We supply farm-machinery dealers, whose customers spray small, steep or wet fields that a tractor cannot enter. They ask for a four-rotor crop-spraying drone that one person can take to the field in a van.

1. It carries 10 litres (10 kg) of spray liquid.
2. Take-off mass is at most 25 kg, the limit of the operators' permit class.
3. It runs on two of the packs our customers already own: 22.2 V, 16 Ah, 2.05 kg, 66 × 200 × 77 mm within 2 mm, QS8 socket. It flies for 10 minutes per charge with a full tank. Packs are swapped without tools.
4. Full thrust is at least 1.7 times the take-off weight, for gusts on slopes.
5. It sprays at least 1.3 litres a minute over a swath of at least 3 m, and does not drip when spraying stops.
6. One person folds it without tools to fit a floor of 1,050 × 1,050 mm and a height of 800 mm.
7. A level landing at 1.2 m/s with a full tank leaves nothing bent.
8. Wetted parts withstand common crop chemicals. The machine is rinsed daily; electronics are protected to IP54.
9. Propellers, motors and legs can be replaced with hand tools.
10. We expect to order 100 a year. Works cost should stay under €4,500 without packs, with tooling spread over three years.
11. The maker is a light-metal and plastics workshop. It cannot make carbon laminate, and two people assemble by hand.

## Design

**What ten litres in the air asks**

The liquid weighs 10 kg and the packs 4.1 kg, so a 25 kg take-off leaves 10.9 kg for everything else. Without carbon that is hard. My estimate is frame and shell 2.4, arms 2.0, drives 4.0, landing gear 1.1, tank 1.1, spray gear 1.4, electronics 0.6 and packs 4.1 kg: 16.7 kg against a budget of 15. I size every load for 26.7 kg, or 262 N.

- Hover: 262 / 4 = 65 N per rotor.
- Full thrust: 125 N per rotor.
- Landing at 1.2 m/s: ½ × 26.7 × 1.2² = 19 J.

**Choices that set the layout**

| Choice | Taken | Alternative | Why it loses |
|---|---|---|---|
| Propeller | 710 mm | 560 mm | Hover power rises by 710/560, to about 4,060 W or 91 A; 80% of 16 Ah then lasts 8.4 min |
| Arm fold | Downwards, pivot under the tube | Sideways, on an upright pin | Thrust would rock the arm in the pin's play instead of pressing the joint shut |
| Packs | In a recess in the tank's top | Between tank and frame | A tank without the recess could be about 43 mm lower, but the packs need 77 mm, so frame and legs rise by about 35 mm and gain mass |
| Nozzles | On booms from the legs | Under the side motors | Hoses would cross the arm hinges, and the nozzles would be 1,300 mm apart |
| Frame | Laser-cut plates and stock tube | One milled frame | Most of the block becomes chips, which the cost aim rules out |

**Rotors and drives**

The motors stand 650 mm from the centre. Neighbours are 919 mm apart, so the discs clear each other by 209 mm, and the blade tips pass 35 mm outside the shell's 260 mm reach.

In hover each propeller needs about 2 N m at 3,250 rpm, and 3.9 N m at 4,500 rpm for full thrust. The direct-drive motor is rated at 2.5 N m with a 5 N m peak, so no reducer is needed. Hover shaft power is 4 × 2 × 340 rad/s = 2,720 W, or about 3,200 W from the packs. This assumes a rotor efficiency near 79%, which is high, so a thrust stand must confirm it.

Each blade turns on a 10 mm pin that hub and cover hold at both ends. Speed controllers hang against the motor mounts, which draw off their heat.

**An arm that thrust keeps shut**

The pivot is 19 mm below the arm's axis, and the hinge halves butt only from 16 to 22.5 mm above it. Full thrust gives 125 N × 318.5 mm = 40 N m about the pivot, so about 1.04 kN presses the faces together at 4.0 MPa. The sprung lock pin only stops the arm from dropping on the ground. Disc springs brake the fold with about 1.6 N m.

The outer tube is 38 × 1.5 mm. At the hinge sleeve it sees 125 × 276 / 1,510 mm³ = 23 MPa, and about 70 MPa at the edges of the rivet holes. 6061 yields at about 275 MPa and endures about 95 MPa in fatigue, so it is enough.

**Legs that spring**

Two 25 × 2 mm legs splay by 21.5° and bend as springs, together about 227 N/mm upright. The 19 J, plus the weight's own work, deflects them 14 mm at about 1.6 kN a leg. That gives 1,616 × 188 / 770 = 395 MPa in the leg, so it is 7075, at about 500 MPa yield. The same landing puts about 250 MPa into the root tube beside its outer seat. 6061 would be within a tenth of yield there, so the root tubes are 7075 too.

The skids rest on rubber caps at their ends. The tee has 6 mm of clearance and touches down in a hard landing, before the skid tube is overloaded: a 6 mm sag bends it to about 125 MPa, a quarter of its yield.

**Tank and spray**

The tank hangs from four slotted hangers that take up its 1% moulding spread. A diaphragm pump (3 L/min, 6 bar) feeds two nozzles of 0.76 L/min at 2.8 bar. That is 1.52 L/min, so a tank is empty in 6.6 minutes, within one charge.

The nozzle tips are about 1,680 mm apart, under the outer halves of the side rotors, whose downwash spreads the spray. Each head has a sprung ball that opens at 0.89 N / 12.6 mm² = 0.7 bar. A full tank's head is about 0.03 bar, so the ball stays shut when the pump stops.

The booms fold on pivots skewed by 50°, up and back behind the folded side arms.

**Current, signals and compass**

The packs in series give 44.4 V through AWG 6 leads. Plus and minus lie taped side by side under the lower plate, so their fields largely cancel at the compass, which stands on a mast. AWG 12 arm cables run inside the tubes and through the hinges. Hoses are tied outside, along leg and boom.

**Pieces and processes**

| Pieces | Material | Process | What it asks of the shape |
|---|---|---|---|
| Plates, deck | 7075 | Laser | Flat, 2 mm |
| Root tubes, legs, skids; outer tubes, booms | 7075; 6061 | Saw, drill in jigs | Straight stock tube |
| Hinges, seats, tees; motor and leg mounts, hubs | 6061; 7075 | Mill | Few set-ups |
| Battery tray; tank hangers | 5052; stainless 304 | Laser, bend | Constant thickness |
| Dome, belly | ASA | Vacuum form, rout | Draft, no undercuts |
| Tank | HDPE | Rotation mould | Even 3 mm wall; turned necks and bosses spin-welded on |
| Blades; pods | PA6-GF30; ASA | Injection mould | Draft, thin even walls |
| Boom brackets and roots, head caps, pump clamp | PA12 | Nylon powder printing | No draft needed |
| Spray heads; tank caps | Acetal; PP | Turn | Round |
| Gaskets and pads | Foam, EPDM, FKM | Cut from sheet | Flat |

Injection moulds go only where shape and number earn them: 800 blades and 400 pods a year. At 100 to 200 a year, the brackets are printed. Motors, controllers, pump, sensors, fittings and fasteners are bought.

**Building and service**

Each motor, mount, speed controller and cable forms one unit, built on the bench and held in its arm by three screws. Arms are lowered onto the lower plate and plugged in, then the electronics deck and upper plate close the frame. Belly, tray, tank and legs follow from below. Dome, propellers and packs come last.

**Check against the brief**

The changes called for below are not yet in the model that follows. All of them hold up its release, except the weight if the buyer takes less liquid.

| Need | Verdict |
|---|---|
| 10 litres | Met: about 10.4 litres to the filler's lip, so a tank moulded 1% small still holds 10.4 × 0.99³ = 10.1 litres; one drawn for 10.1 would then hold only 9.8 |
| 25 kg at take-off | Missed: about 26.7 kg. Until weight comes out, the permit allows about 8.3 litres, less the weight that the other changes add. Frame, shell, arms and drives (8.4 kg) must lose that weight and 1.7 kg, over a fifth of their own, which is not yet shown to be possible; or would the buyer accept less liquid? |
| 10 min, given packs | Packs fit: 2 mm over size, they and their foam take 2 × 68 + 4 × 3 = 148 mm, which the foam lets into the 145 mm tray. Strap and plugs open by hand. Time to be tested: 12.8 Ah / 72 A = 10.7 min |
| Thrust 1.7 × weight | To be tested: 500 / 262 = 1.9 by estimate |
| 1.3 L/min; 3 m swath | To be tested: 1.52 by the nozzles' rating, if the pump delivers it at 2.8 + 0.7 = 3.5 bar for nozzle and valve; swath by flying |
| No drip | To be tested: the valve shuts, but each nozzle stem below it holds about 0.9 ml, and with the head's passages about 2 ml; if that drips, the valve must move down to the tip |
| Folded size | Met: about 940 × 870 mm, 720 mm high, against 1,050 × 1,050 and 800 mm; no tools |
| Landing at 1.2 m/s | Missed: legs and root tubes calculate below yield, but the arm seats, 45 mm apart, press on the 2 mm plates with 1.6 kN × 240 / 45 = 8.5 kN or more and may bend them; each side arm's two seats must become one block that loads the plates in their plane, and its screws be worked out, as must the upper plate, which is then squeezed across its wide opening and could buckle |
| Chemicals | To be tested with the customers' products; wetted parts are HDPE, PP, acetal, FKM, stainless, PBT fittings and polyurethane hose, which is the first to watch |
| IP54 | Missed: the shell has gaskets, grommets and vent membranes, and potted controllers hang in drained pods, all still to be tested, but the packs' plugs lie outside the shell without a seal of their own; each needs a rubber boot that seals against its pack, and as the strap leaves only 5 mm for its lip below the socket, the fit must be tried |
| Hand-tool repair | Met: propellers and legs are screwed or bolted; a motor is changed together with its controller and cable, because its leads are soldered |
| 100 a year, €4,500 | Not shown: stock tube, laser-cut plate and printed brackets serve it, but the works cost, with tooling spread over 300 machines, must be worked out before release |
| Maker's limits | Met: no carbon; drives and heads are bench-built units |

Hazards that stay open: four rotors cannot fly on after losing one, so the flight controller must keep the machine within a set boundary and height, and the distance to people has to be worked out from these and its speed. The battery plugs are the only hard isolator, so a sealed pull-out key that cuts all four throttle signals must sit within reach, clear of the blades, and lock in place, since every rotor stops if it shakes out in flight. Its place and its circuit on the power board have still to be worked out. The nozzle tips stand only about 50 mm above the ground and 460 mm outside the skids, so where a field rises sideways by more than about 6°, the uphill tip strikes first. The boom brackets must hold the booms higher; how much depends on the landing slopes, which the buyer has still to name.

design.py (build123d, millimetres) builds the pieces and their assembly, and ends with product, the parts list, where each made piece names the folder of its shop programs. Its other words: bodies: what moves as one, the first standing still; joins: how the copies of a body hold; joints: a tree, each at 0 in the pose drawn; stops: copies that meet at the end of a range; springs: their two ends; order: each copy with the way it comes from, and how far; show: about six seconds of the product at work; carries: the load of its use; yearly: how many are made in a year; spec: the ratings, loads, sizes and flows of such a product; drives: what moves each axis; tools: tool points with their payload; balances: it walks, flies, swims or balances; harnesses: wires and cables with their ends, holds and runs, cut to length. Part 1 of 4:

FILE: design.py
"""Four-rotor 10 litre crop sprayer with folding arms, blades and spray booms."""

import functools
import math

from build123d import *


# Holes
M3_CLEAR, M4_CLEAR, M5_CLEAR = 3.4, 4.5, 5.5
RIVET_HOLE = 4.1
PORT_D, PORT_PITCH, PORT_DRILL, PORT_DRILLED, PORT_TAPPED, PORT_SPOT = 9.73, 0.907, 8.8, 11, 8, 16  # G1/8, ISO 228
RELIEF_OVER = 0.6  # a thread relief, over the major diameter
LEAD_IN = 0.5
BOND_PLAY = 0.1  # on the diameter of a bonded metal socket
SLIDE_PLAY = 0.05
TUBE_PLAY, SLIP_PLAY = 0.3, 0.2  # bonded and bolted sockets for drawn tube, which strays by 0.15
MOULD_DRAFT = 1
PRINT_PLAY = 0.3  # on the diameter of a printed socket
RUBBER_GRIP = 0.8  # on the diameter of rubber that is pushed on or in

ARMS = range(4)  # right, rear, left, front
SIDES = range(2)  # right, left
ARM_Z, ARM_D = 570, 38
PLATE_T, PLATE_FLAT, PLATE_CORNER = 2, 146, 20
PLATE_OPENING, PLATE_HOLE, PLATE_WINDOW, PLATE_WINDOW_Y = 156, 24, (64, 48), -20
SEAT_T, SEAT_W, SEAT_H, SEAT_SLIT = 10, 60, 50, 1.5
SEAT_RADII, SEAT_SCREW_Y = (95, 140), 24.5
SEAT_BORE, SEAT_THREAD, CLOCKING_HOLE = ARM_D + SLIP_PLAY, 10, 9
POST_L, POST_R = 30, 129
POST_SLEEVE, POST_HOLE = (6, 4.2, 2.2), 6.2  # the belly's screws clamp through these sleeves
BOARD_W, BOARD_T, BOARD_HOLES, BOARD_LIFT = 100, 1.6, 88, 10
BOARD_CORNER, BOARD_HOLE_D = 4, 3.2
LEAD_PADS, LEAD_PAD_HOLE = [(-22, 23), (22, 23)], 5.6  # plus and minus
DECK_LIFT, PAD_T = 20, 3
CONTROLLER = (46, 72, 16)
CONTROLLER_SOCKETS = {10: (10, -1), 4: (12, 1), 5: (-12, 1), 6: (-12, -1)}  # JST GH pins: X and end; the last is spare, for a height radar
USB_SOCKET = (8.4, 2.6, 6.2)  # USB-C
RECEIVER, RECEIVER_X, RECEIVER_SOCKETS = (22, 44, 12), -37, [(5, 16), (-5, 16)]  # two U.FL
WINDOW_R, WINDOW_D = 128, 25  # cable ways through the lower plate, each with a grommet
LOWER_Z = ARM_Z - SEAT_H / 2 - PLATE_T
UPPER_Z = ARM_Z + SEAT_H / 2
HANG_Z = LOWER_Z - POST_L - POST_SLEEVE[2]
BOARD_Z = LOWER_Z + PLATE_T + BOARD_LIFT
DECK_Z = BOARD_Z + BOARD_T + DECK_LIFT
CONTROLLER_Z = DECK_Z + PLATE_T + PAD_T

# Shell
SHELL_R, SHELL_REACH, SHELL_WALL, SHELL_SEAM = 175, 260, 2, 2
FOAM_T, SEAM_GASKET_W, SEAM_GASKET_END = 3, 4, 20.5  # the seam squeezes its gasket by a third
DOME_H, BELLY_H = 88, 94  # half heights of the two ellipsoids
HORN_TIP_R, HORN_ROOT_R, HORN_BLEND, HORN_L = 21.8, 34, 70, SHELL_REACH + 12
BELLY_DROP = SEAT_H / 2 + PLATE_T + POST_L + SHELL_WALL
BELLY_Z, BELLY_EDGE = ARM_Z - BELLY_DROP, 5
FAIRING_X, FAIRING_R, FAIRING_DRAFT = 186, 27, 3  # round the leg mounts
LEG_HOLE_X, LEG_HOLE, LEG_COLLAR = 187.5, (41, 34), (48, 42)
VENT_R, VENT, VENT_PITCH = 134, (9, 11), (12, 14)
FLUTE_R, FLUTE_D, FLUTE_DEPTH, FLUTE_L = 163, 32, 4, 80  # the dome is creased between the arms
DOME_POST_R, DOME_POST_D = 125, 12
SEAL_D, SEAL_L, SEAL_X = 44, 6, 249  # foam, squeezed by a third in the horns
LEAD_HOLE, CABLE_HOLE = 14, 12
PUMP_GROMMET = (154, 12)
GROMMET_R, MAST_GROMMET_ANGLE, LEAD_GROMMET_ANGLES = 152, 48, (94, 86)  # above the way that the packs slide out
LEAD_PAIR = [(-4, 100), (4, 100)]  # plus and minus are taped side by side, so that their fields cancel at the compass
AERIAL_ANGLES, AERIAL_D, AERIAL_L, AERIAL_STUD, AERIAL_HOLE = (35, 145), 10, 55, (6, 8), 6.5  # each sees the side that the tank hides from the other

# Arm
ARM_WALL, DIHEDRAL = 1.5, 6
ROOT_START = 88
HINGE_R, MOTOR_R = 325, 650
TUBE_END = 259  # from the hinge, along the outer tube
SLEEVE_D, CABLE_BORE, CABLE_CHAMFER = 42, 26, 1.5
FORK_W, FORK_TOP, FORK_BOTTOM, FORK_FLANGE, FORK_CHEEK, FORK_SLEEVE = 76, 22.5, -28, 7, 17.5, 47
TONGUE_W, TONGUE_L, TONGUE_SLEEVE, HEEL_R = 44, 17, 49, 6
BUTT_Z, BUTT_RELIEF = 16, 0.5  # the tongue butts only above the lock
FORK_RIVET, TONGUE_RIVET = -30, 34
PIVOT_BUSH_D, PIVOT_BUSH_L, PIVOT_BUSH_BORE, THRUST_D, THRUST_T = 8, 10, 6.06, 12, 1  # flanged bushes in the tongue
GAP_PLAY, CHEEK_CHAMFER = 0.4, 1
CHEEK_Y = TONGUE_W / 2 + THRUST_T
FORK_GAP = 2 * CHEEK_Y + GAP_PLAY
PIVOT_X, PIVOT_Z, PIVOT_HOLE, PIVOT_SINK = 6.5, -19, 6.1, (11, 6.5)  # for an M6 x 80 cap screw
HINGE_BOTTOM = PIVOT_Z - PIVOT_X
BRAKE_SLEEVE_D, BRAKE_SLEEVE_L = 9, 15.5  # slides in one cheek and presses the tongue against the other: 1.6 N m of friction
DISC_SPRING, DISC_SPRING_FITTED = (12.5, 6.2, 0.7), 0.78  # DIN 2093 A, 1.0 high when free, 660 N as fitted
FOLD = 90  # the side arms then hang just outside the legs
LOCK_X, LOCK_Z, LOCK_HOLE, LOCK_TRAVEL = 10.5, 8, 6.1, 5
CATCH_HOLE, CATCH_DEPTH = 6.3, 6
RAMP_ANGLE, RAMP_X, RAMP_Z, RAMP_DEPTH = 30, -1, 3, 4.3  # the rising tongue pushes the lock pin back
LOCK_NOSE_D, LOCK_COLLAR_D, LOCK_STEM_D, LOCK_TAIL_D, LOCK_ROOT_R = 5.95, 8.5, 5, 4, 0.5
LOCK_TIP, LOCK_SEAT, LOCK_COLLAR, LOCK_END = 19, 26.5, 27.5, 51.5  # from the arm's middle
BUSH_THREAD, BUSH_L, BUSH_AF, BUSH_HEAD = 10, 5.5, 12, 5  # M10 x 1; its four threads bear 8 kN, and a hand on the arm asks 0.7
BUSH_TAPPED, BUSH_RELIEF, BUSH_BORE, BUSH_FLOOR, BUSH_HOLE = 7, (8.6, 1.5), 7.1, 2, 5.3
KNOB_D, KNOB_L, KNOB_Y, KNOB_CONE, KNOB_BORE = 9, 13, 43.5, 1.5, 9
LOCK_SPRING = dict(wire=0.6, outer=6.8, active_coils=6, free_length=18, fitted_length=13.5)
BUSHING_T, BUSHING_BORE, ROOT_BUSHING_X, MOUNT_BUSHING_X = 6, 9, 104, 247
BUSHING_SLIT = 3  # the bushes go on over a finished cable

# Drive, about the middle of the motor's mounting face
MOTOR_LIFT = 26
MOTOR_D, MOTOR_H = 111, 35
MOTOR_PCD, PROP_PCD, MOTOR_THREAD, PILOT_D = 35, 22, 7.5, 10  # four M4 each
BEARING_Z = (2, 17)
MOUNT_T, MOUNT_W, MOUNT_FACE, MOUNT_NOSE, MOUNT_WING = 6, 38, -58, 20, 38
MOUNT_RIB, MOUNT_RIB_END, MOUNT_HEAD = 11, -44, 12
MOUNT_WINDOW, MOUNT_CORNER, MOUNT_SHAFT_HOLE, MOUNT_SINK = (34, 20), 6.5, 18, 9
MOUNT_BORE_END, MOUNT_WAY, MOUNT_WAY_END = 2, 19, 18  # an XT60 plug passes
SPIGOT_BORE, SPIGOT_D, SPIGOT_L, SPIGOT_SCREW = 35.4, 35.34, 32, 24  # the tube's end is bored to size
SPIGOT_ANGLES = (90, 180, 270)
ESC, ESC_X, ESC_EAR_Y, ESC_EAR_T = (67, 39, 19), 3, 23.5, 3
POD_R, POD_H, POD_DEPTH, POD_WALL, POD_NECK_R, POD_REACH, POD_BLEND = 69, 28, 37, 1.6, 21, 80, 20
POD_SPLIT, POD_OPENING = 1, 113.5
POD_BOSS_D, POD_SCREW_BOSS, POD_LAND = 9.6, 8, 2.5
POD_BOSS_Y, POD_SCREW_R, POD_SCREW_ANGLES = 33.5, 62.5, (0, 125, 235)
HUB_T, HUB_COVER_T, HUB_R, HUB_END_R, HUB_BOSS_R = 4, 3, 22, 14, 15.5
BLADE_PIVOT, BLADE_ROOT_T, BLADE_WASHER_T = 34, 8, 1
BLADE_EYE, BLADE_BUSH_BORE = 12, 10.03  # a steel-backed bush spreads the blade's pull of 2 kN
BLADE_PIN_HOLE, BLADE_PIN_SEAT, BLADE_PIN_D, BLADE_PIN_HEAD = 10, 10.03, 9.97, (13, 1.5)  # pressed into the hub
COVER_HOLE, BLADE_PIN_TIP = 8, (7.96, 2.8)  # the cover bears the pin's other end
BLADE_WASHER, CUSHION_T, CUSHION_GAP = (18, 10.5), 2, 1.6  # a rubber ring takes up the stack's tolerance and keeps the blade's friction
HUB_GAP = CUSHION_GAP + BLADE_ROOT_T + 2 * BLADE_WASHER_T
BLADE_RANGE = (-107, 107)  # until the root meets the hub's boss
ROTOR_ANGLES = (95, 91, 88, 89)  # each propeller against its arm
# 28 x 10 inch propeller: 65 N at 3250 rpm and 2 N m in the hover, 125 N at 4500 rpm and 3.9 N m
# Radius, leading edge, trailing edge, pitch angle, thickness, thickness at the nose and at the tail, camber
BLADE_ROWS = [
    (48, 16, -16, 0, 8, 8, 8, 0), (53, 16, -16.5, 1, 6, 5.8, 5.8, 0), (58, 16, -18, 3, 5, 4.6, 4.6, 0), (66, 16, -23, 10, 4.8, 3.4, 3, 0.4), (75, 17, -32, 17, 4.8, 2.4, 1.6, 1.2),
    (85, 19, -41, 20, 4.7, 1.8, 1, 2), (97, 20, -45, 20, 4.6, 1.5, 0.8, 2.6), (113, 20, -44, 18.5, 4.4, 1.4, 0.8, 2.8), (138, 19, -40, 15.5, 4.2, 1.3, 0.8, 2.6),
    (170, 18, -34, 13, 3.9, 1.2, 0.8, 2.3), (215, 17, -28, 10.5, 3.4, 1.1, 0.8, 2), (260, 15, -24, 8.5, 2.9, 1, 0.8, 1.7), (310, 13, -19, 7, 2.3, 0.9, 0.8, 1.4),
    (355, 10, -14, 6, 1.7, 0.8, 0.8, 1),
]
BLADE_CROWN = 1  # both edges are round, and stand this far out at most
BLADE_WALL, BLADE_CORE_END = 3.5, 21  # the root is cored out to a web between eye and rim

# Tank; 10.4 litres up to the filler's lip, so that 10 still fit when it is moulded 1% small
TANK_R, TANK_WALL, TANK_TOP, TANK_EDGE, TANK_DRAFT = 143, 3, 498, 12, 1
TANK_BOWL_Z, TANK_BOWL_H, TANK_BLEND = 340, 97, 12
NECK_ANGLE, NECK_Z, NECK_D, NECK_OUT, NECK_BEND_R, NECK_RISE = 220, 405, 58, 168, 40, 65
NECK_L, MOUTH_D, MOUTH_L, MOUTH_FLARE, MOUTH_PITCH, MOUTH_BORE = 76, 72, 20, 22, 3, 45  # M72 x 3
CAP_D, CAP_H, CAP_TOP, CAP_THREAD, CAP_EDGE = 84, 22, 4, 12, 3
CAP_FLUTES, CAP_FLUTE_D, CAP_FLUTE_DEPTH = 16, 10, 1.5  # a grip for wet gloves
MOUTH_BEAD = 1  # width and height of the land that a hand presses into the gasket
BREATHER_Y, BREATHER_HOLE = -115, 8  # in the tank's roof, since the filler enters below the liquid's level
OUTLET_D, OUTLET_PITCH, OUTLET_Z, OUTLET_L, OUTLET_BORE = 36, 1.5, 230, 15, 21  # M36 x 1.5
MOUTH_PILOT, OUTLET_PILOT, NECK_CHAMFER = 50, 25, 1  # the threaded necks are spin-welded into these holes
TANK_BOTTOM = OUTLET_Z + OUTLET_L
OUTLET_CAP_D, OUTLET_CAP_H, OUTLET_CAP_FLOOR, OUTLET_CAP_EDGE, OUTLET_THREAD = 44, 22, 8, 2, 10
GASKET_T = 1.5
GASKET_FITTED = 1.25
STRAINER_FLANGE, STRAINER_SLOT, STRAINER_SLOTS = (26, 1), 0.3, 48  # a quarter of the nozzles' bore; it lies loose between cap and neck
RECESS_W, RECESS_FRONT, RECESS_Z, RECESS_EDGE = 158, -93, 421, 5  # room for the battery tray
HANGER_ANGLES = (25, 155, 243, 297)
POCKET_R, POCKET_W, POCKET_Z, POCKET_CORNER = 131, 46, 459, 9  # a pocket in the shoulder behind each hanger
TANK_BOSS_D, TANK_BOSS_L, TANK_INSERT = 22, 11, (5, 7)  # spin-welded to the unpierced wall
HANGER_W, HANGER_T, HANGER_BEND, HANGER_SCREW_Z, HANGER_END = 24, 2.5, 2.5, 480, 9
HANGER_FLOAT, WIDE_WASHER = 1.5, (12, 4.3, 1)  # a slot takes up the tank's 1%; ISO 7093 M4
HANGER_FACE, HANGER_Z = POCKET_R + TANK_BOSS_L, HANG_Z - WIDE_WASHER[2]
SHEET_T, SHEET_BEND = 1.5, 2

# Battery
PACK, PACK_FRONT, PACK_EDGE = (66, 200, 77), -86, 5  # 6S 16 Ah, sold within 2 mm
PACK_X, PACK_REAR = (-36, 36), PACK_FRONT + PACK[1]
PACK_SOCKET, PACK_SOCKET_Z, PACK_CONTACT_D = (25.2, 14.2, 12.2), 36, 8  # QS8
PACK_HANDLE, PACK_HANDLE_BAR, PACK_HANDLE_Z = (56, 30), 5, 64
TRAY_W, TRAY_FLOOR, TRAY_FLANGE, TRAY_TAIL = 145, 426, 95, 14
TRAY_LIP, LIP_PAD = (100, 20), (100, 16, 2)
LIP_FACE = PACK_FRONT - LIP_PAD[2]
TRAY_FRONT = LIP_FACE + SHEET_BEND
TRAY_POSTS = [(x, y) for x in (-87, 87) for y in (-60, 66)]
TRAY_WINDOW, TRAY_WINDOW_H, TRAY_WINDOW_R, TRAY_WINDOW_X, TRAY_WINDOW_Y = (50, 76), 56, 8, 34, (-33, 59)
STRAP_W, STRAP_T, STRAP_Z, STRAP_SLOT = 20, 1.5, 443, (4, 23)
PACK_PAD, PACK_PAD_Y, PACK_GUARD, TRAY_MAT = (120, 24, 8), (-50, 70), (66, 188, FOAM_T), (138, 196, 2)
PACK_Y, PACK_Z = PACK_FRONT + PACK[1] / 2, TRAY_FLOOR + TRAY_MAT[2]

# Legs; lengths run down the leg from the root tube's axis. They spring back from a loaded landing at 1.4 m/s
LEG_X, LEG_SPLAY, LEG_D, LEG_WALL, LEG_START, LEG_END = 162, 21.5, 25, 2, 36, 582
LEG_RING_L, LEG_RING_W, LEG_SHOULDER, LEG_BOSS_D, LEG_BOSS_END = 32, 46, 30, 31, 82
LEG_BOLT, CLAMP_AT, BRACKET_BOLT, TEE_BOLT = 74, 185, 500, 566
SKID_D, SKID_WALL, SKID_L, SKID_Z = 18, 1.5, 660, 17  # loaded, it sags 3 mm of the 6 under its tee
SKID_AT = (ARM_Z - SKID_Z) / math.cos(math.radians(LEG_SPLAY))
SKID_CAP_L, SKID_CAP_END = 38, 5
TEE_TOP, TEE_SLEEVE_D, TEE_L, TEE_BLOCK, TEE_SHOULDER = 552, 22, 50, 33, 12
BOLT_SPAN, WASHER_T = 34, 0.8  # over the bolt pads of the printed leg fittings; ISO 7089 M4

# Booms; X runs along the boom from the leg's axis
BOOM_AT, BOOM_RISE, BOOM_D, BOOM_WALL = 525, 17, 20, 1
BOOM_PIVOT, BOOM_START, HEAD_X, BOOM_SHORT = 55, 66, 455, 8
BOOM_ROOT_W, BOOM_ROOT_END = 26, 102
BOOM_SKEW = 50  # the booms fold up and back, behind the folded side arms
BOOM_EYE, FRICTION_D, FRICTION_T, FRICTION_SEAT, FRICTION_GAP = 5.3, 22, 2, 0.8, 0.8
BOOM_BOLT_SPAN, BOOM_BOLT_WELL, BOOM_NUT_WELL, BOOM_STOP = 37, 11, 15, 16
BRACKET_W, BRACKET_RING_D, BRACKET_RING, BRACKET_L, BRACKET_FLARE = 44, 38, (472, 548), 100, 36
BRACKET_SIDE = [(0, -21), (BRACKET_L, -22), (BRACKET_L, 14), (22, 48), (0, 48)]
HEAD_D, HEAD_TOP, HEAD_BOTTOM = 46, -22, -96
HEAD_SPIGOT, HEAD_CAP_WALL, HEAD_WELL = (20, 5), 2.5, 10
HEAD_CAP_ROWS = [(-22, 0, 46), (0, 0, 46), (22, 4, 41), (42, 11, 30), (55, 16, 19), (60, 18, 8)]  # height, lean, diameter
HEAD_PORT_Z, HEAD_PORT_FACE, HEAD_TAPPED, HEAD_SCREW_Z = -42, 21, 12, -11
WAY_D, WAY_TOP, CROSS_WAY_D = 4, -39, 3.5
VALVE_SEAT_Z, VALVE_BORE, CHAMBER_Z, CHAMBER_TAPPED, BALL_D, BALL_LIFT = -52, 7, -70, 18, 6, 2
GLAND_D, GLAND_TOP, RING_Z, RING_BORE, RING_CORD, RING_GROOVE = 12, -57, -66, 9.5, 1.5, (9.6, 2)  # the O-ring is squeezed by a fifth
DISC_D, DISC_T, DISC_RIM = 72, 6, 3
DISC_PLUG, DISC_RELIEF, DISC_POST_D, DISC_POCKET, DISC_POCKET_D = 15, (33.6, 3), GLAND_D - 0.1, 10, 5
DISC_TIP, BYPASS_D, BYPASS_DROP = (8, 5.5), 2.5, 3  # liquid passes the lifted ball through this cross hole
BALL_Z = VALVE_SEAT_Z - math.sqrt(BALL_D**2 - WAY_D**2) / 2
DISC_POST = BALL_Z - BALL_LIFT - math.sqrt(BALL_D**2 - DISC_POCKET_D**2) / 2 - HEAD_BOTTOM  # its end stops the ball
SPRING_SEAT_Z = HEAD_BOTTOM + DISC_POST - DISC_POCKET
VALVE_SPRING = dict(wire=0.35, outer=4.6, active_coils=9, free_length=16, fitted_length=11.4)  # opens at 0.7 bar
NOZZLE_D, NOZZLE_L = 13, 70

# Pump
PUMP_X, PUMP_TOP, PUMP_MOTOR_D, PUMP_MOTOR_L, PUMP_HEAD_D, PUMP_L = -59, 168, 42, 66, 46, 96
PUMP_PORT_Y, PUMP_INLET_L, SENSOR_L, TEE_DROP, TEE_REACH = 11, 10, 36, 20, 19
PUMP_SOCKET, PUMP_SOCKET_Y, SENSOR_SOCKET = (8, 7), 13, (5, 15)  # M8 and M5 sockets, IEC 61076
CLAMP_LEG_D, CLAMP_LEG_L, CLAMP_PUMP_D, CLAMP_PUMP_L, CLAMP_EAR = 40, 44, 51, 26, 31
ELBOW_H, ELBOW_REACH, HOSE_D = 14, 21, 6
HOSE_TIE_X, HOSE_TIE_PITCH = 150, 95

# Antenna
MAST_AT, MAST_D, MAST_WALL, MAST_L = (108, 160), 8, 1, 198
MAST_BRACKET_T, MAST_BRACKET_EDGE, MAST_BRACKET_WAIST = 3, 8.5, (103, 78)  # clear of the hanger's bend
FOOT_D, FOOT_H, FOOT_TIP, FOOT_FLOOR, FOOT_STUD, FOOT_BORE = 14, 22, (11, 6), 4, 9, 5
FOOT_Z = HANGER_Z - HANGER_T
ANTENNA_D, ANTENNA_H, ANTENNA_SOCKET = 58, 13, 10

CUT = Mode.SUBTRACT
ON_BASE = (Align.CENTER, Align.CENTER, Align.MIN)
FLIP = Rot(180, 0, 0)
TO_X, TO_Y, TO_MINUS_Y = Rot(0, 90, 0), Rot(-90, 0, 0), Rot(90, 0, 0)  # turn a piece's Z that way


def polar(radius, angle):
    return radius * math.cos(math.radians(angle)), radius * math.sin(math.radians(angle))


def turned_by(point, angle):
    return tuple(Vector(*point).rotate(Axis.Z, angle))[:2]


def corners(span):
    return [turned_by((span / 2, span / 2), 90 * k) for k in range(4)]


def diagonals(radius):
    return [polar(radius, 45 + 90 * k) for k in range(4)]


SEAT_SCREWS = [turned_by((r, y), 90 * k) for k in ARMS for r in SEAT_RADII for y in (-SEAT_SCREW_Y, SEAT_SCREW_Y)]
HANGER_POSTS = [polar(POST_R, angle) for angle in HANGER_ANGLES]
POSTS = TRAY_POSTS + HANGER_POSTS
MAST_POSTS = [TRAY_POSTS[3], HANGER_POSTS[0]]
OUTER_AXIS = Rot(0, -DIHEDRAL, 0)  # the outer tube, seen from the hinge
TUBE_MOUTH = Pos(HINGE_R - MOTOR_R, 0, -MOTOR_LIFT) * OUTER_AXIS * Pos(TUBE_END, 0, 0)  # its end, seen from the motor
NECK_KNEE = Pos(NECK_OUT, 0, NECK_Z + NECK_BEND_R) * Rot(0, -NECK_RISE, 0) * Pos(0, 0, -NECK_BEND_R) * TO_X
MOUTH = Rot(0, 0, NECK_ANGLE) * NECK_KNEE * Pos(0, 0, NECK_L)
BOOM_ON_LEG = Pos(0, 0, -BOOM_AT) * Rot(0, LEG_SPLAY - BOOM_RISE, 0)


# Features that many pieces share


def rod(diameter, start, end, at=Location(), mode=Mode.ADD):
    """A cylinder along the Z of a place."""
    with Locations(at * Pos(0, 0, min(start, end))):
        Cylinder(diameter / 2, abs(end - start), align=ON_BASE, mode=mode)


def holes(diameter, start, end, points):
    with Locations(*[(x, y, start) for x, y in points]):
        Cylinder(diameter / 2, end - start, align=ON_BASE, mode=CUT)


def lead_in(diameter, at, size=LEAD_IN):
    """The chamfer at the mouth of a bore; Z of the place points out of the bore."""
    with Locations(at * Pos(0, 0, -size)):
        Cone(diameter / 2, diameter / 2 + size, size, align=ON_BASE, mode=CUT)


def lathe(outline, at=Location(), mode=Mode.ADD):
    """A revolve of (diameter, height) corners about the Z of a place."""
    with BuildSketch(Plane(at * Plane.XZ.location)) as half:
        with BuildLine():
            Polyline(*[(d / 2, z) for d, z in outline], close=True)
        make_face()
    revolve(half.sketch, Axis.Z.located(at), mode=mode)


def hexagon(across_flats, start, end, mode=Mode.ADD):
    with BuildSketch(Plane.XY.offset(start)) as flats:
        RegularPolygon(across_flats / 2, 6, major_radius=False)
    extrude(flats.sketch, end - start, mode=mode)


def make_ring(outside, bore, height):
    with BuildPart() as ring:
        with BuildSketch():
            Circle(outside / 2)
            Circle(bore / 2, mode=CUT)
        extrude(amount=height)
    return ring.part


def blended_body(radius, height, root_r, tip_r, reach, blend, horns):
    """A flattened ball that flows out into a tapered horn along the Z of each place."""
    with BuildPart() as body:
        with BuildSketch(Plane.XZ.rotated((0, 0, 35))):
            Ellipse(radius, height)
            split(bisect_by=Plane.YZ)
        revolve(axis=Axis.Z)
        for horn in horns:
            lathe([(0, reach / 4), (2 * root_r, reach / 4), (2 * tip_r, reach), (tip_r, reach + 3), (0, reach + 4)], horn)
        fillet(body.edges().filter_by(GeomType.BSPLINE), blend)
    return body.part


def on_shell(radius, angle, height):
    """A place on the shell's outside, with Z along its normal; a negative height gives the belly."""
    z = height * math.sqrt(1 - (radius / SHELL_R) ** 2)
    lean = math.degrees(math.atan2(radius / SHELL_R**2, z / height**2))
    return Rot(0, 0, angle) * Pos(radius, 0, z) * Rot(0, lean, 0)


DOME_SCREWS = [on_shell(DOME_POST_R, 45 + 90 * k, DOME_H) for k in ARMS]
MAST_GROMMET, *LEAD_GROMMETS = [on_shell(GROMMET_R, angle, -BELLY_H) for angle in (MAST_GROMMET_ANGLE, *LEAD_GROMMET_ANGLES)]
AERIALS = [on_shell(GROMMET_R, angle, -BELLY_H) for angle in AERIAL_ANGLES]
POST_TOP = Pos(0, 0, -SHELL_WALL - 0.1)


# Centre frame


def plate_outline():
    with BuildSketch() as outline:
        RegularPolygon(PLATE_FLAT, 8, major_radius=False, rotation=22.5)
        fillet(outline.vertices(), PLATE_CORNER)
        with Locations(*SEAT_SCREWS):
            Circle(M4_CLEAR / 2, mode=CUT)
    return outline.sketch


def make_lower_plate():
    with BuildPart() as plate:
        with BuildSketch():
            add(plate_outline())
            with PolarLocations(sum(SEAT_RADII) / 2, 3, 180, 270):  # none at the rear, where the battery leads lie on the plate
                RectangleRounded(28, 36, 6, mode=CUT)
            with Locations(*POSTS):
                Circle(M4_CLEAR / 2, mode=CUT)
            with Locations(*corners(BOARD_HOLES)):
                Circle(M3_CLEAR / 2, mode=CUT)
            with Locations(*diagonals(WINDOW_R)):
                Circle(WINDOW_D / 2, mode=CUT)
            with Locations(*LEAD_PADS):
                Circle(LEAD_HOLE / 2, mode=CUT)
            with Locations((0, PLATE_WINDOW_Y)):
                RectangleRounded(*PLATE_WINDOW, 10, mode=CUT)
        extrude(amount=PLATE_T)
    return plate.part


def make_upper_plate():
    with BuildPart() as plate:
        with BuildSketch():
            add(plate_outline())
            Circle(PLATE_OPENING / 2, mode=CUT)
            with PolarLocations(SEAT_RADII[0], 4):
                Circle(CLOCKING_HOLE / 2, mode=CUT)  # heads of the screws that clock the root tubes
            with Locations(*diagonals(DOME_POST_R)):
                Circle(M3_CLEAR / 2, mode=CUT)
            for start in (30, 60):
                with PolarLocations(sum(SEAT_RADII) / 2, 4, start):
                    Circle(PLATE_HOLE / 2, mode=CUT)
        extrude(amount=PLATE_T)
    return plate.part


def make_arm_seat():
    """Lies flat: Z is the tube's axis and Y is up in the frame."""
    with BuildPart() as seat:
        with BuildSketch():
            RectangleRounded(SEAT_W, SEAT_H, 2)
            Circle(SEAT_BORE / 2, mode=CUT)
        extrude(amount=SEAT_T)
        lead_in(SEAT_BORE, Pos(0, 0, SEAT_T))
        with Locations((SEAT_W / 2, 0, 0)):
            Box(SEAT_W / 2, SEAT_SLIT, SEAT_T, align=ON_BASE, mode=CUT)
        solid_side, middle, slit_side = [Pos(x, 0, SEAT_T / 2) * TO_Y for x in (-SEAT_SCREW_Y, 0, SEAT_SCREW_Y)]
        rod(3.3, -SEAT_H / 2, SEAT_H / 2, solid_side, CUT)
        for end in (-1, 1):
            rod(4, end * SEAT_H / 2, end * (SEAT_H / 2 - SEAT_THREAD), solid_side, CUT)
        rod(4, -SEAT_H / 2, 0, slit_side, CUT)
        rod(M4_CLEAR, 0, SEAT_H / 2, slit_side, CUT)
        rod(4, 0, SEAT_H / 2, middle, CUT)
    return seat.part


def make_power_board():
    with BuildPart() as board:
        with BuildSketch():
            RectangleRounded(BOARD_W, BOARD_W, BOARD_CORNER)
            with Locations(*corners(BOARD_HOLES)):
                Circle(BOARD_HOLE_D / 2, mode=CUT)
            with Locations(*LEAD_PADS):
                Circle(LEAD_PAD_HOLE / 2, mode=CUT)
        extrude(amount=BOARD_T)
    return board.part


def make_deck():
    with BuildPart() as deck:
        with BuildSketch():
            RectangleRounded(BOARD_HOLES + 8, 50, 4)
            with GridLocations(BOARD_HOLES, 0, 2, 1):
                SlotCenterToCenter(BOARD_HOLES, 10, rotation=90)
            with Locations(*corners(BOARD_HOLES)):
                Circle(M3_CLEAR / 2, mode=CUT)
            RectangleRounded(26, 30, 4, mode=CUT)
        extrude(amount=PLATE_T)
    return deck.part


def make_damping_pad():
    with BuildPart() as pad:
        with BuildSketch():
            RectangleRounded(CONTROLLER[0] - 2, 48, 3)
            RectangleRounded(26, 30, 4, mode=CUT)
        extrude(amount=PAD_T)
    return pad.part


# Shell


def shell_body(height, inset, seam):
    horns = [Rot(0, 0, 90 * k) * TO_X * Rot(0, 0, seam) for k in ARMS]
    return blended_body(SHELL_R - inset, height - inset, HORN_ROOT_R - inset, HORN_TIP_R - inset, HORN_L, HORN_BLEND + inset, horns)


@functools.cache
def dome_body(inset):
    with BuildPart() as body:
        add(shell_body(DOME_H, inset, 0))
        for k in ARMS:
            flute = on_shell(FLUTE_R, 45 + 90 * k, DOME_H) * Pos(0, 0, FLUTE_D / 2 - FLUTE_DEPTH) * TO_X * Rot(0, 0, 180)
            rod(FLUTE_D + 2 * inset, -FLUTE_L / 2, FLUTE_L / 2, flute, CUT)
    return body.part


@functools.cache
def belly_body(inset):
    with BuildPart() as body:
        add(shell_body(BELLY_H, inset, 180))
        with BuildSketch(Plane.XY.offset(-BELLY_DROP - 5)):
            SlotCenterToCenter(2 * FAIRING_X, 2 * (FAIRING_R - inset))
        extrude(amount=BELLY_DROP + 6, taper=-FAIRING_DRAFT)
        split(bisect_by=Plane.XY.offset(inset - BELLY_DROP))
        fillet(body.faces().sort_by(Axis.Z)[0].edges(), BELLY_EDGE - inset)
    return body.part


def vent_windows():
    with BuildSketch() as windows:
        with PolarLocations(VENT_R, 4):
            with GridLocations(*VENT_PITCH, 2, 2):
                RectangleRounded(*VENT, 2.5)
    return windows.sketch


def make_dome():
    with BuildPart() as dome:
        add(dome_body(0))
        with BuildSketch(Plane.XY.offset(SHELL_SEAM / 2)):
            Rectangle(2 * SHELL_REACH, 2 * SHELL_REACH)
        extrude(amount=2 * DOME_H, mode=Mode.INTERSECT)
        add(dome_body(SHELL_WALL), mode=CUT)
        extrude(vent_windows(), DOME_H, mode=CUT)
        for place in DOME_SCREWS:
            rod(M3_CLEAR, -5, 2, place, CUT)
    return dome.part


def leg_openings():
    with BuildSketch() as openings:
        with PolarLocations(LEG_HOLE_X, 2):
            SlotOverall(*LEG_HOLE)
    return openings.sketch


def make_belly():
    floor = (-BELLY_DROP - 1, -BELLY_DROP + SHELL_WALL + 1)
    with BuildPart() as belly:
        add(belly_body(0))
        with BuildSketch(Plane.XY.offset(-SHELL_SEAM / 2)):
            Rectangle(2 * SHELL_REACH, 2 * SHELL_REACH)
        extrude(amount=-BELLY_H, mode=Mode.INTERSECT)
        add(belly_body(SHELL_WALL), mode=CUT)
        extrude(leg_openings(), -BELLY_H, mode=CUT)
        holes(POST_HOLE, *floor, POSTS)
        holes(CABLE_HOLE, *floor, [PUMP_GROMMET])
        rod(CABLE_HOLE, -5, 2, MAST_GROMMET, CUT)
        for place in LEAD_GROMMETS:
            rod(LEAD_HOLE, -5, 2, place, CUT)
        for place in AERIALS:
            rod(AERIAL_HOLE, -5, 2, place, CUT)
    return belly.part


def make_belly_sleeve():
    return make_ring(*POST_SLEEVE)


def make_seam_gasket():
    """A quarter of the seam, from one root seal to the next."""
    with BuildPart() as gasket:
        with BuildSketch() as rim:
            Circle(SHELL_R)
            with PolarLocations(0, 4):
                Polygon((HORN_L / 4, -HORN_ROOT_R), (HORN_L, -HORN_TIP_R), (HORN_L, HORN_TIP_R), (HORN_L / 4, HORN_ROOT_R), align=None)
            fillet(rim.vertices().filter_by(lambda v: math.hypot(v.X, v.Y) < SHELL_REACH), HORN_BLEND)
            offset(amount=-SEAM_GASKET_W, mode=CUT)
            with Locations((SEAM_GASKET_END, SEAM_GASKET_END)):
                Rectangle(SEAL_X - SEAM_GASKET_END, SEAL_X - SEAM_GASKET_END, align=Align.MIN, mode=Mode.INTERSECT)
        extrude(amount=FOAM_T)
    return gasket.part


def make_leg_collar():
    """Shuts the belly's opening round a leg mount."""
    splay = math.radians(LEG_SPLAY)
    with BuildPart() as collar:
        with BuildSketch():
            SlotOverall(*LEG_COLLAR)
            with Locations((LEG_X + (BELLY_DROP - SHELL_WALL - FOAM_T / 2) * math.tan(splay) - FAIRING_X, 0)):
                SlotOverall(LEG_BOSS_D / math.cos(splay) - 2 * RUBBER_GRIP, LEG_BOSS_D - 2 * RUBBER_GRIP, mode=CUT)
        extrude(amount=FOAM_T)
    return collar.part


def make_dome_post():
    top = Pos(-DOME_POST_R, 0, ARM_Z - UPPER_Z - PLATE_T) * on_shell(DOME_POST_R, 0, DOME_H) * POST_TOP
    with BuildPart() as post:
        rod(DOME_POST_D, 0, DOME_H / 2)
        split(bisect_by=Plane(top), keep=Keep.BOTTOM)
        for end in (top, FLIP):
            rod(4, -4, 1, end, CUT)  # heat-set insert
            rod(3.2, -7.5, 0, end, CUT)
    return post.part


def make_vent_membrane():
    """Self-adhesive breathing patch, as it lies under a vent."""
    with BuildPart() as patch:
        with BuildSketch(Plane.YZ):
            Ellipse(SHELL_R - SHELL_WALL, DOME_H - SHELL_WALL)
            Ellipse(SHELL_R - SHELL_WALL - 0.8, DOME_H - SHELL_WALL - 0.8, mode=CUT)
            split(bisect_by=Plane.YZ)
        revolve(axis=Axis.Z)
        with Locations((VENT_R, 0, 0)):
            Box(2 * VENT_PITCH[0] + 6, 2 * VENT_PITCH[1] + 6, DOME_H, align=ON_BASE, mode=Mode.INTERSECT)
    return patch.part


def make_root_seal():
    return make_ring(SEAL_D, ARM_D, SEAL_L)


# Arm


def tube(diameter, wall, start, end, at=Location()):
    rod(diameter, start, end, at)
    rod(diameter - 2 * wall, start, end, at, CUT)


def make_root_tube():
    with BuildPart() as root:
        tube(ARM_D, ARM_WALL, ROOT_START, HINGE_R - FORK_FLANGE, TO_X)
        rod(RIVET_HOLE, 0, ARM_D, Pos(SEAT_RADII[0], 0, 0), CUT)  # clocking screw, where the tube is not bent
        rod(RIVET_HOLE, -ARM_D, ARM_D, Pos(LEG_X, 0, 0) * TO_Y, CUT)  # leg mount screws
        rod(RIVET_HOLE, -ARM_D, ARM_D, Pos(HINGE_R + FORK_RIVET, 0, 0), CUT)
    return root.part


def make_outer_tube():
    with BuildPart() as outer:
        tube(ARM_D, ARM_WALL, TONGUE_L, TUBE_END, TO_X)
        rod(SPIGOT_BORE, TUBE_END - SPIGOT_L - 1, TUBE_END, TO_X, CUT)
        rod(RIVET_HOLE, -ARM_D, ARM_D, Pos(TONGUE_RIVET, 0, 0), CUT)
        for angle in SPIGOT_ANGLES:
            rod(M4_CLEAR, 0, ARM_D, Pos(TUBE_END - SPIGOT_SCREW, 0, 0) * Rot(angle, 0, 0), CUT)
    return outer.part


def make_hinge_fork():
    """The butting face is X = 0."""
    lock, pivot = Pos(LOCK_X, 0, LOCK_Z) * TO_Y, Pos(PIVOT_X, 0, PIVOT_Z) * TO_Y
    with BuildPart() as fork:
        with BuildSketch(Plane.YZ.offset(-FORK_FLANGE)):
            with Locations((0, (FORK_TOP + FORK_BOTTOM) / 2)):
                RectangleRounded(FORK_W, FORK_TOP - FORK_BOTTOM, 3)
        extrude(amount=FORK_FLANGE + FORK_CHEEK)
        with Locations((0, CHEEK_Y, 0)):
            Box(FORK_CHEEK, FORK_GAP, FORK_W, align=(Align.MIN, Align.MAX, Align.CENTER), mode=CUT)
        chamfer(fork.edges().filter_by(Axis.Z).group_by(Axis.X)[-1].sort_by(Axis.Y)[1:3], CHEEK_CHAMFER)
        rod(SLEEVE_D, -FORK_SLEEVE, -FORK_FLANGE, TO_X)
        rod(ARM_D + TUBE_PLAY, -FORK_SLEEVE, -FORK_FLANGE, TO_X, CUT)
        lead_in(ARM_D + TUBE_PLAY, Pos(-FORK_SLEEVE, 0, 0) * TO_X * FLIP)
        rod(CABLE_BORE, -FORK_FLANGE, 0, TO_X, CUT)
        lead_in(CABLE_BORE, TO_X, CABLE_CHAMFER)
        rod(RIVET_HOLE, -SLEEVE_D, SLEEVE_D, Pos(FORK_RIVET, 0, 0), CUT)
        rod(PIVOT_HOLE, 0, FORK_W, pivot, CUT)
        rod(PIVOT_SINK[0], FORK_W / 2 - PIVOT_SINK[1], FORK_W, pivot, CUT)
        rod(BRAKE_SLEEVE_D, -FORK_W, 0, pivot, CUT)
        lead_in(BRAKE_SLEEVE_D, pivot * FLIP * Pos(0, 0, FORK_W / 2))
        rod(LOCK_HOLE, 0, FORK_W, lock, CUT)
        rod(BUSH_THREAD - 1, LOCK_SEAT, FORK_W, lock, CUT)
        rod(BUSH_THREAD, FORK_W / 2 - BUSH_TAPPED, FORK_W, lock, CUT)
    return fork.part


def make_hinge_tongue():
    """X is the outer tube's axis; the butting face and the underside lean by the dihedral."""
    heel, *step = [turned_by(corner, -DIHEDRAL) for corner in ((BUTT_RELIEF, HINGE_BOTTOM), (0, BUTT_Z), (BUTT_RELIEF, BUTT_Z))]
    slope = math.tan(math.radians(DIHEDRAL))
    hinge = OUTER_AXIS.inverse()
    pivot, ramp = hinge * Pos(PIVOT_X, 0, PIVOT_Z) * TO_Y, hinge * Pos(RAMP_X, TONGUE_W / 2 - RAMP_DEPTH, RAMP_Z)
    rise = RAMP_DEPTH + 1
    run = rise / math.tan(math.radians(RAMP_ANGLE))
    with BuildPart() as tongue:
        with BuildSketch(Plane.XZ) as side:
            Polygon(heel, (TONGUE_L, heel[1] - (TONGUE_L - heel[0]) * slope), (TONGUE_L, FORK_TOP), (FORK_TOP * slope, FORK_TOP), *step, align=None)
            fillet(side.vertices().sort_by(Axis.X)[0], HEEL_R)
        extrude(amount=TONGUE_W / 2, both=True)
        with BuildSketch(Plane(ramp)):
            Polygon((0, 0), (run, rise), (0, rise), align=None)
        extrude(amount=FORK_TOP, mode=CUT)
        lathe([(0, 0), (2 * run, rise), (0, rise)], ramp * TO_Y, CUT)
        rod(SLEEVE_D, TONGUE_L, TONGUE_SLEEVE, TO_X)
        rod(ARM_D + TUBE_PLAY, TONGUE_L, TONGUE_SLEEVE, TO_X, CUT)
        lead_in(ARM_D + TUBE_PLAY, Pos(TONGUE_SLEEVE, 0, 0) * TO_X)
        rod(CABLE_BORE, -TONGUE_L, TONGUE_L, TO_X, CUT)
        lead_in(CABLE_BORE - 2 * LEAD_IN, hinge * Pos(BUTT_RELIEF, 0, 0) * TO_X * FLIP, CABLE_CHAMFER + LEAD_IN)
        rod(RIVET_HOLE, -SLEEVE_D, SLEEVE_D, Pos(TONGUE_RIVET, 0, 0), CUT)
        rod(PIVOT_BUSH_D, -TONGUE_W, TONGUE_W, pivot, CUT)
        rod(CATCH_HOLE, TONGUE_W / 2 - CATCH_DEPTH, TONGUE_W, hinge * Pos(LOCK_X, 0, LOCK_Z) * TO_Y, CUT)
    return tongue.part


def make_brake_sleeve():
    with BuildPart() as sleeve:
        rod(BRAKE_SLEEVE_D - SLIDE_PLAY, 0, BRAKE_SLEEVE_L)
        rod(PIVOT_HOLE, 0, BRAKE_SLEEVE_L, mode=CUT)
    return sleeve.part


def make_lock_pin():
    with BuildPart() as pin:
        rod(LOCK_NOSE_D, LOCK_TIP, LOCK_SEAT)
        rod(LOCK_COLLAR_D, LOCK_SEAT, LOCK_COLLAR)
        rod(LOCK_STEM_D, LOCK_COLLAR, KNOB_Y)
        fillet(pin.edges().filter_by(GeomType.CIRCLE).sort_by_distance((0, 0, LOCK_COLLAR))[0], LOCK_ROOT_R)
        rod(LOCK_TAIL_D, KNOB_Y, LOCK_END)
        ends = pin.edges().filter_by(GeomType.CIRCLE).sort_by(Axis.Z)
        chamfer([ends[0], ends[-1]], LEAD_IN)
    return pin.part


def make_lock_bush():
    neck, relief = BUSH_RELIEF
    with BuildPart() as bush:
        hexagon(BUSH_AF, 0, BUSH_HEAD)
        lathe([(0, 0), (neck, 0), (neck, -relief), (BUSH_THREAD, -relief), (BUSH_THREAD, LEAD_IN - BUSH_L), (BUSH_THREAD - 1, -BUSH_L), (0, -BUSH_L)])
        rod(BUSH_BORE, -BUSH_L, BUSH_HEAD - BUSH_FLOOR, mode=CUT)
        rod(BUSH_HOLE, 0, BUSH_HEAD, mode=CUT)
    return bush.part


def make_lock_knob():
    with BuildPart() as knob:
        rod(KNOB_D, 0, KNOB_L)
        chamfer(knob.edges().sort_by(Axis.Z)[0], KNOB_CONE)
        chamfer(knob.edges().sort_by(Axis.Z)[-1], LEAD_IN)
        rod(LOCK_TAIL_D + BOND_PLAY, 0, KNOB_BORE, mode=CUT)
    return knob.part


def coil(spring):
    return make_ring(spring["outer"], spring["outer"] - 2 * spring["wire"], spring["fitted_length"])


def make_lock_spring():
    return coil(LOCK_SPRING)


def slit_bushing(bore):
    with BuildPart() as bushing:
        with BuildSketch():
            Circle((bore + RUBBER_GRIP) / 2)
            Circle(BUSHING_BORE / 2, mode=CUT)
            Rectangle(bore, BUSHING_SLIT, align=(Align.MAX, Align.CENTER), mode=CUT)
        extrude(amount=BUSHING_T)
    return bushing.part


def make_root_bushing():
    return slit_bushing(ARM_D - 2 * ARM_WALL)


def make_mount_bushing():
    return slit_bushing(CABLE_BORE)


# Drive


def make_motor_mount():
    along = TUBE_MOUTH * TO_X
    with BuildPart() as mount:
        with BuildSketch() as spoon:
            with Locations(((MOUNT_FACE + MOUNT_NOSE) / 2, 0)):
                Rectangle(MOUNT_NOSE - MOUNT_FACE, MOUNT_W)
            SlotOverall(2 * MOUNT_WING, 12, rotation=90)
            fillet([v for v in spoon.vertices() if v.X > MOUNT_FACE + 1 and abs(v.Y) < MOUNT_W / 2 + 1], MOUNT_CORNER)
        extrude(amount=-MOUNT_T)
        with Locations((MOUNT_FACE, 0, 0)):
            Box(MOUNT_RIB_END - MOUNT_FACE, MOUNT_W, MOUNT_RIB, align=(Align.MIN, Align.CENTER, Align.MAX))
        with BuildSketch():
            with Locations((MOUNT_FACE + MOUNT_WINDOW[0] / 2, 0)):
                RectangleRounded(*MOUNT_WINDOW, MOUNT_CORNER)
        extrude(amount=-MOUNT_RIB, mode=CUT)
        lathe([(ARM_D, 0), (2 * ARM_D, 0), (2 * ARM_D, MOUNT_HEAD), (ARM_D, MOUNT_HEAD)], along, CUT)
        with BuildPart():
            lathe([(0, -SPIGOT_L), (SPIGOT_D - 1, -SPIGOT_L), (SPIGOT_D, LEAD_IN - SPIGOT_L), (SPIGOT_D, 0), (ARM_D, 0), (ARM_D, 15), (0, 15)], along)
            split(bisect_by=Plane.YZ.offset(MOUNT_FACE), keep=Keep.BOTTOM)
        rod(CABLE_BORE, -SPIGOT_L, MOUNT_BORE_END, along, CUT)
        rod(MOUNT_WAY, 0, MOUNT_WAY_END, along, CUT)
        for angle in SPIGOT_ANGLES:
            rod(4, 0, ARM_D, TUBE_MOUTH * Pos(-SPIGOT_SCREW, 0, 0) * Rot(angle, 0, 0), CUT)
        with Locations(*[Pos(x, y, -MOUNT_T) * FLIP for x, y in diagonals(MOTOR_PCD / 2)]):
            CounterSinkHole(M4_CLEAR / 2, MOUNT_SINK / 2, MOUNT_T, 90)
        holes(3, -MOUNT_T, 0, [(0, way * y) for way in (-1, 1) for y in (ESC_EAR_Y, POD_BOSS_Y)])
        rod(MOUNT_SHAFT_HOLE, -MOUNT_T, 0, mode=CUT)  # clears the end of the shaft
    return mount.part


@functools.cache
def pod_body(inset, up):
    neck = Pos(0, 0, -POD_SPLIT) * TUBE_MOUTH * Pos(MOTOR_R - HINGE_R - TUBE_END, 0, 0) * Rot(0, -90, 0)
    return blended_body(POD_R - inset, (POD_H if up > 0 else POD_DEPTH) - inset, POD_NECK_R - inset, POD_NECK_R - inset, POD_REACH + 8, POD_BLEND + inset, [neck])


POD_SCREWS = [polar(POD_SCREW_R, angle) for angle in POD_SCREW_ANGLES]
POD_BOSSES = [(0, -POD_BOSS_Y), (0, POD_BOSS_Y)]
POD_SEAT = -MOUNT_T - POD_SPLIT


def drafted(diameter, start, length, places, draft, mode=CUT):
    """Cones from a height; a positive draft narrows them."""
    with BuildSketch(Plane.XY.offset(start)) as circles:
        with Locations(*places):
            Circle(diameter / 2)
    extrude(circles.sketch, length, taper=draft, mode=mode)


def pod_half(inset, up):
    with BuildPart() as half:
        add(pod_body(inset, up))
        split(bisect_by=Plane(Pos(-POD_REACH, 0, 0) * Rot(0, 90 + up * MOULD_DRAFT, 0)))
        split(bisect_by=Plane.XY, keep=Keep.TOP if up > 0 else Keep.BOTTOM)
    return half.part


def make_pod_bowl():
    with BuildPart() as bowl:
        add(pod_half(0, -1))
        with BuildPart(mode=CUT):
            add(pod_body(POD_WALL, -1))
            drafted(POD_SCREW_BOSS, 1, -POD_DEPTH, POD_SCREWS, -MOULD_DRAFT)
            drafted(POD_BOSS_D, POD_SEAT, -POD_DEPTH, POD_BOSSES, -MOULD_DRAFT)
        holes(2.5, -POD_DEPTH, 0, POD_SCREWS)
        drafted(POD_SCREW_BOSS - 3, -POD_LAND, -POD_DEPTH, POD_SCREWS, -MOULD_DRAFT)
        holes(M3_CLEAR, -POD_DEPTH, 0, POD_BOSSES)
        drafted(POD_BOSS_D - 3, POD_SEAT - POD_LAND, -POD_DEPTH, POD_BOSSES, -MOULD_DRAFT)
        with BuildSketch():
            with GridLocations(9, 0, 5, 1):
                SlotOverall(26, 3, rotation=90)  # drains and air for the speed controller
        extrude(amount=-2 * POD_DEPTH, mode=CUT)
    return bowl.part


def make_pod_collar():
    with BuildPart() as collar:
        add(pod_half(0, 1))
        with BuildPart(mode=CUT):
            add(pod_body(POD_WALL, 1))
            drafted(POD_SCREW_BOSS - 3, -1, POD_H, POD_SCREWS, -MOULD_DRAFT)
        drafted(POD_OPENING, POD_H / 4, POD_H, [(0, 0)], -MOULD_DRAFT)
        holes(1.7, 0, 7.8, POD_SCREWS)
    return collar.part


def make_motor_base():
    with BuildPart() as base:
        lathe([(24, 0), (92, 0), (92, 3), (44, 3), (44, 8), (30, 8), (30, 14), (68, 14), (68, 18), (30, 18), (30, 23), (24, 23),
               (24, BEARING_Z[1]), (21, BEARING_Z[1]), (21, BEARING_Z[0] + 6), (24, BEARING_Z[0] + 6)])
        holes(16, 0, 3, [polar(34, angle) for angle in range(45, 360, 45)])
        holes(12, 14, 18, [polar(24, angle) for angle in range(0, 360, 45)])
        holes(4, 0, MOTOR_THREAD, diagonals(MOTOR_PCD / 2))
    return base.part


def make_motor_windings():
    with BuildPart() as stator:
        lathe([(68, 11), (76, 11), (76, 8), (96, 8), (96, 11), (100, 11), (100, 21), (96, 21), (96, 24), (76, 24), (76, 21), (68, 21)])
        with PolarLocations(45, 24):
            Box(15, 1.6, MOTOR_H, align=ON_BASE, mode=CUT)
    return stator.part


def make_motor_bell():
    with BuildPart() as bell:
        lathe([(0, 0.5), (15, 0.5), (15, 1.95), (11.96, 1.95), (11.96, 23.05), (15, 23.05), (15, 24), (32, 24), (32, 29), (101, 25.5), (101, 6),
               (MOTOR_D, 6), (MOTOR_D, 25), (MOTOR_D - 6, 28), (46, 31), (44, MOTOR_H), (PILOT_D - 0.05, MOTOR_H), (PILOT_D - 0.05, MOTOR_H + 3.5),
               (PILOT_D - 1, MOTOR_H + 4), (0, MOTOR_H + 4)])
        with BuildSketch(Plane.XY.offset(25)):
            with PolarLocations(37, 12):
                SlotOverall(18, 4)  # cooling slots
        extrude(amount=MOTOR_H, mode=CUT)
        holes(4, MOTOR_H - MOTOR_THREAD, MOTOR_H, diagonals(PROP_PCD / 2))
    return bell.part

def make_speed_controller():
    """Hangs from Z = 0, with its heat spreader against the mount."""
    with BuildPart() as esc:
        with BuildSketch():
            with Locations((ESC_X, 0)):
                RectangleRounded(*ESC[:2], 3)
        extrude(amount=-ESC[2])
        with BuildSketch():
            SlotCenterToCenter(2 * ESC_EAR_Y, 9, rotation=90)
        extrude(amount=-ESC_EAR_T)
        holes(M3_CLEAR, -ESC_EAR_T, 0, [(0, -ESC_EAR_Y), (0, ESC_EAR_Y)])
    return esc.part


BLADE_PINS = [(BLADE_PIVOT, 0), (-BLADE_PIVOT, 0)]


def hub_outline():
    lean = math.degrees(math.acos((HUB_R - HUB_END_R) / BLADE_PIVOT))
    (x1, y1), (x2, y2) = polar(HUB_R, lean), polar(HUB_END_R, lean)
    x2 += BLADE_PIVOT
    with BuildSketch() as outline:
        with BuildLine():
            for w in (1, -1):
                ThreePointArc((-w * x1, w * y1), (0, w * HUB_R), (w * x1, w * y1))
                Line((w * x1, w * y1), (w * x2, w * y2))
                ThreePointArc((w * x2, w * y2), (w * (BLADE_PIVOT + HUB_END_R), 0), (w * x2, -w * y2))
                Line((w * x2, -w * y2), (w * x1, -w * y1))
        make_face()
    return outline.sketch


def make_hub():
    top = HUB_T + HUB_GAP
    with BuildPart() as hub:
        extrude(hub_outline(), HUB_T, dir=(0, 0, 1))
        rod(2 * HUB_BOSS_R, HUB_T, top)
        rod(PILOT_D, 0, top, mode=CUT)
        holes(BLADE_PIN_HOLE, 0, top, BLADE_PINS)
        holes(M4_CLEAR, 0, top, diagonals(PROP_PCD / 2))
    return hub.part


def make_hub_cover():
    with BuildPart() as cover:
        extrude(hub_outline(), HUB_COVER_T, dir=(0, 0, 1))
        holes(M4_CLEAR, 0, HUB_COVER_T, diagonals(PROP_PCD / 2))
        holes(COVER_HOLE, 0, HUB_COVER_T, BLADE_PINS)
        rod(PILOT_D, 0, HUB_COVER_T, mode=CUT)
    return cover.part


def blade_pin_side():
    """From the tip to the head; the hub's underside is Z = 0."""
    (tip, tip_l), (head, head_t), shoulder = BLADE_PIN_TIP, BLADE_PIN_HEAD, HUB_T + HUB_GAP
    return [(tip - 0.6, shoulder + tip_l), (tip, shoulder + tip_l - 0.3), (tip, shoulder), (BLADE_PIN_D - 0.4, shoulder), (BLADE_PIN_D, shoulder - 0.2),
            (BLADE_PIN_D, HUB_T + LEAD_IN), (BLADE_PIN_SEAT, HUB_T), (BLADE_PIN_SEAT, 0), (head, 0), (head, -head_t)]


def make_blade_pin():
    side = blade_pin_side()
    with BuildPart() as pin:
        lathe([(0, side[0][1]), *side, (0, side[-1][1])])
        rod(5, side[-1][1], side[0][1], mode=CUT)
    return pin.part


def make_blade_cushion():
    return make_ring(*BLADE_WASHER, CUSHION_T)


def blade_chord(row, hand):
    """Leading and trailing edge of a row; hand 1 turns anticlockwise, seen from above."""
    return [Vector(row[0] - BLADE_PIVOT, hand * y, y * math.tan(math.radians(row[3]))) for y in row[1:3]]


def blade_section(row, hand):
    thickness, nose, tail, camber = row[4:]
    lead, trail = blade_chord(row, hand)
    aerofoil = [(0, 0, nose), (0.06, 0.52, nose), (0.16, 0.86, nose), (0.32, 1, nose), (0.55, 0.82, tail), (0.8, 0.4, tail), (1, 0, tail)]  # share of the chord, of the thickness
    skins = [[lead + (trail - lead) * u + Vector(0, 0, 4 * camber * u * (1 - u) + side * (edge + (thickness - edge) * full) / 2) for u, full, edge in aerofoil] for side in (1, -1)]
    upper, lower = [Edge.make_spline(skin, parameters=[u for u, *_ in aerofoil]) for skin in skins]
    front = Edge.make_three_point_arc(skins[1][0], lead + Vector(0, hand * min(0.35 * nose, BLADE_CROWN)), skins[0][0])
    back = Edge.make_three_point_arc(skins[0][-1], trail - Vector(0, hand * min(0.25 * tail, BLADE_CROWN)), skins[1][-1])
    return Face(Wire([upper, back, lower, front]))


def blade(hand):
    radius, half = BLADE_ROWS[0][:2]
    with BuildPart() as wing:
        loft([blade_section(row, hand) for row in BLADE_ROWS])
        with BuildSketch(Plane.YZ) as root:
            with BuildLine():
                edge = ThreePointArc((half, BLADE_ROOT_T / 2), (half + BLADE_CROWN, 0), (half, -BLADE_ROOT_T / 2))
                Polyline(edge @ 1, (0, -BLADE_ROOT_T / 2), (0, BLADE_ROOT_T / 2), edge @ 0)
            make_face()
        revolve(axis=Axis.Z, revolution_arc=180)
        extrude(root.sketch + root.sketch.mirror(Plane.XZ), radius - BLADE_PIVOT, dir=(1, 0, 0))
        for side in (Location(), FLIP):
            with BuildSketch(Plane(side).offset(BLADE_WALL / 2)) as core:
                Circle(half + BLADE_CROWN - BLADE_WALL)
                Rectangle(BLADE_CORE_END, 2 * (half + BLADE_CROWN - BLADE_WALL), align=(Align.MIN, Align.CENTER))
                fillet(core.vertices().group_by(Axis.X)[-1], 2 * BLADE_WALL)
                Circle(BLADE_EYE / 2 + BLADE_WALL, mode=CUT)
            extrude(amount=BLADE_WALL, mode=CUT)
        rod(BLADE_EYE, -BLADE_ROOT_T, BLADE_ROOT_T, mode=CUT)
    return wing.part


def make_blade_ccw():
    return blade(1)


def make_blade_cw():
    return blade(-1)


# Tank


@functools.cache
def tank_body(inset):
    slope = math.tan(math.radians(TANK_DRAFT))
    widest, top = TANK_R - inset, TANK_TOP - inset
    bowl_r, top_r = widest - slope * (NECK_Z - TANK_BOWL_Z), widest - slope * (top - NECK_Z)
    neck, mouth, lip, toward = NECK_D - 2 * inset, MOUTH_D - 2 * inset, NECK_L - MOUTH_L, Rot(0, 0, NECK_ANGLE)
    with BuildPart() as body:
        with BuildSketch(Plane.XZ) as half:
            with Locations((0, TANK_BOWL_Z)):
                Ellipse(bowl_r, TANK_BOWL_H - inset)
                Rectangle(TANK_R, TANK_R, align=(Align.MIN, Align.MAX), mode=Mode.INTERSECT)
            Polygon((0, TANK_BOWL_Z), (bowl_r, TANK_BOWL_Z), (widest, NECK_Z), (top_r, top), (0, top), align=None)
            fillet(half.vertices().group_by(Axis.Y)[-1].sort_by(Axis.X)[-1], TANK_EDGE - inset)
        revolve(axis=Axis.Z)
        with BuildPart(mode=CUT) as recess:
            with BuildSketch(Plane.XY.offset(RECESS_Z - inset)):
                with Locations((0, RECESS_FRONT - inset)):
                    RectangleRounded(RECESS_W + 2 * inset, 2 * TANK_R, 10 + inset, align=(Align.CENTER, Align.MIN))
            extrude(amount=TANK_R, taper=-TANK_DRAFT)
            fillet(recess.edges().group_by(Axis.Z)[0], RECESS_EDGE + inset)
        fillet(body.edges(Select.NEW), RECESS_EDGE - inset)
        with BuildPart(mode=CUT) as pockets:
            with Locations((0, 0, POCKET_Z - inset)), Locations(*[Rot(0, 0, angle) * Pos(POCKET_R - inset, 0, 0) for angle in HANGER_ANGLES]):
                Box(POCKET_W, POCKET_W + 2 * inset, TANK_R, align=(Align.MIN, Align.CENTER, Align.MIN))
            fillet(pockets.edges(), POCKET_CORNER + inset)
        fillet(body.edges(Select.NEW), RECESS_EDGE - inset)
        split(bisect_by=Plane.XY.offset(TANK_BOTTOM + inset))
        rod(neck, TANK_R - 14, NECK_OUT, toward * Pos(0, 0, NECK_Z) * TO_X)
        fillet(body.edges(Select.NEW), TANK_BLEND + inset)
        with BuildSketch(Plane(toward * Pos(NECK_OUT, 0, NECK_Z) * TO_X)):
            Circle(neck / 2)
        revolve(axis=Axis.Z.located(toward * Pos(NECK_OUT, 0, NECK_Z + NECK_BEND_R) * TO_MINUS_Y), revolution_arc=NECK_RISE)
        lathe([(0, 0), (neck, 0), (neck, lip - MOUTH_FLARE), (mouth, lip - 2 * TANK_WALL), (mouth, lip - inset), (0, lip - inset)], toward * NECK_KNEE)
    return body.part
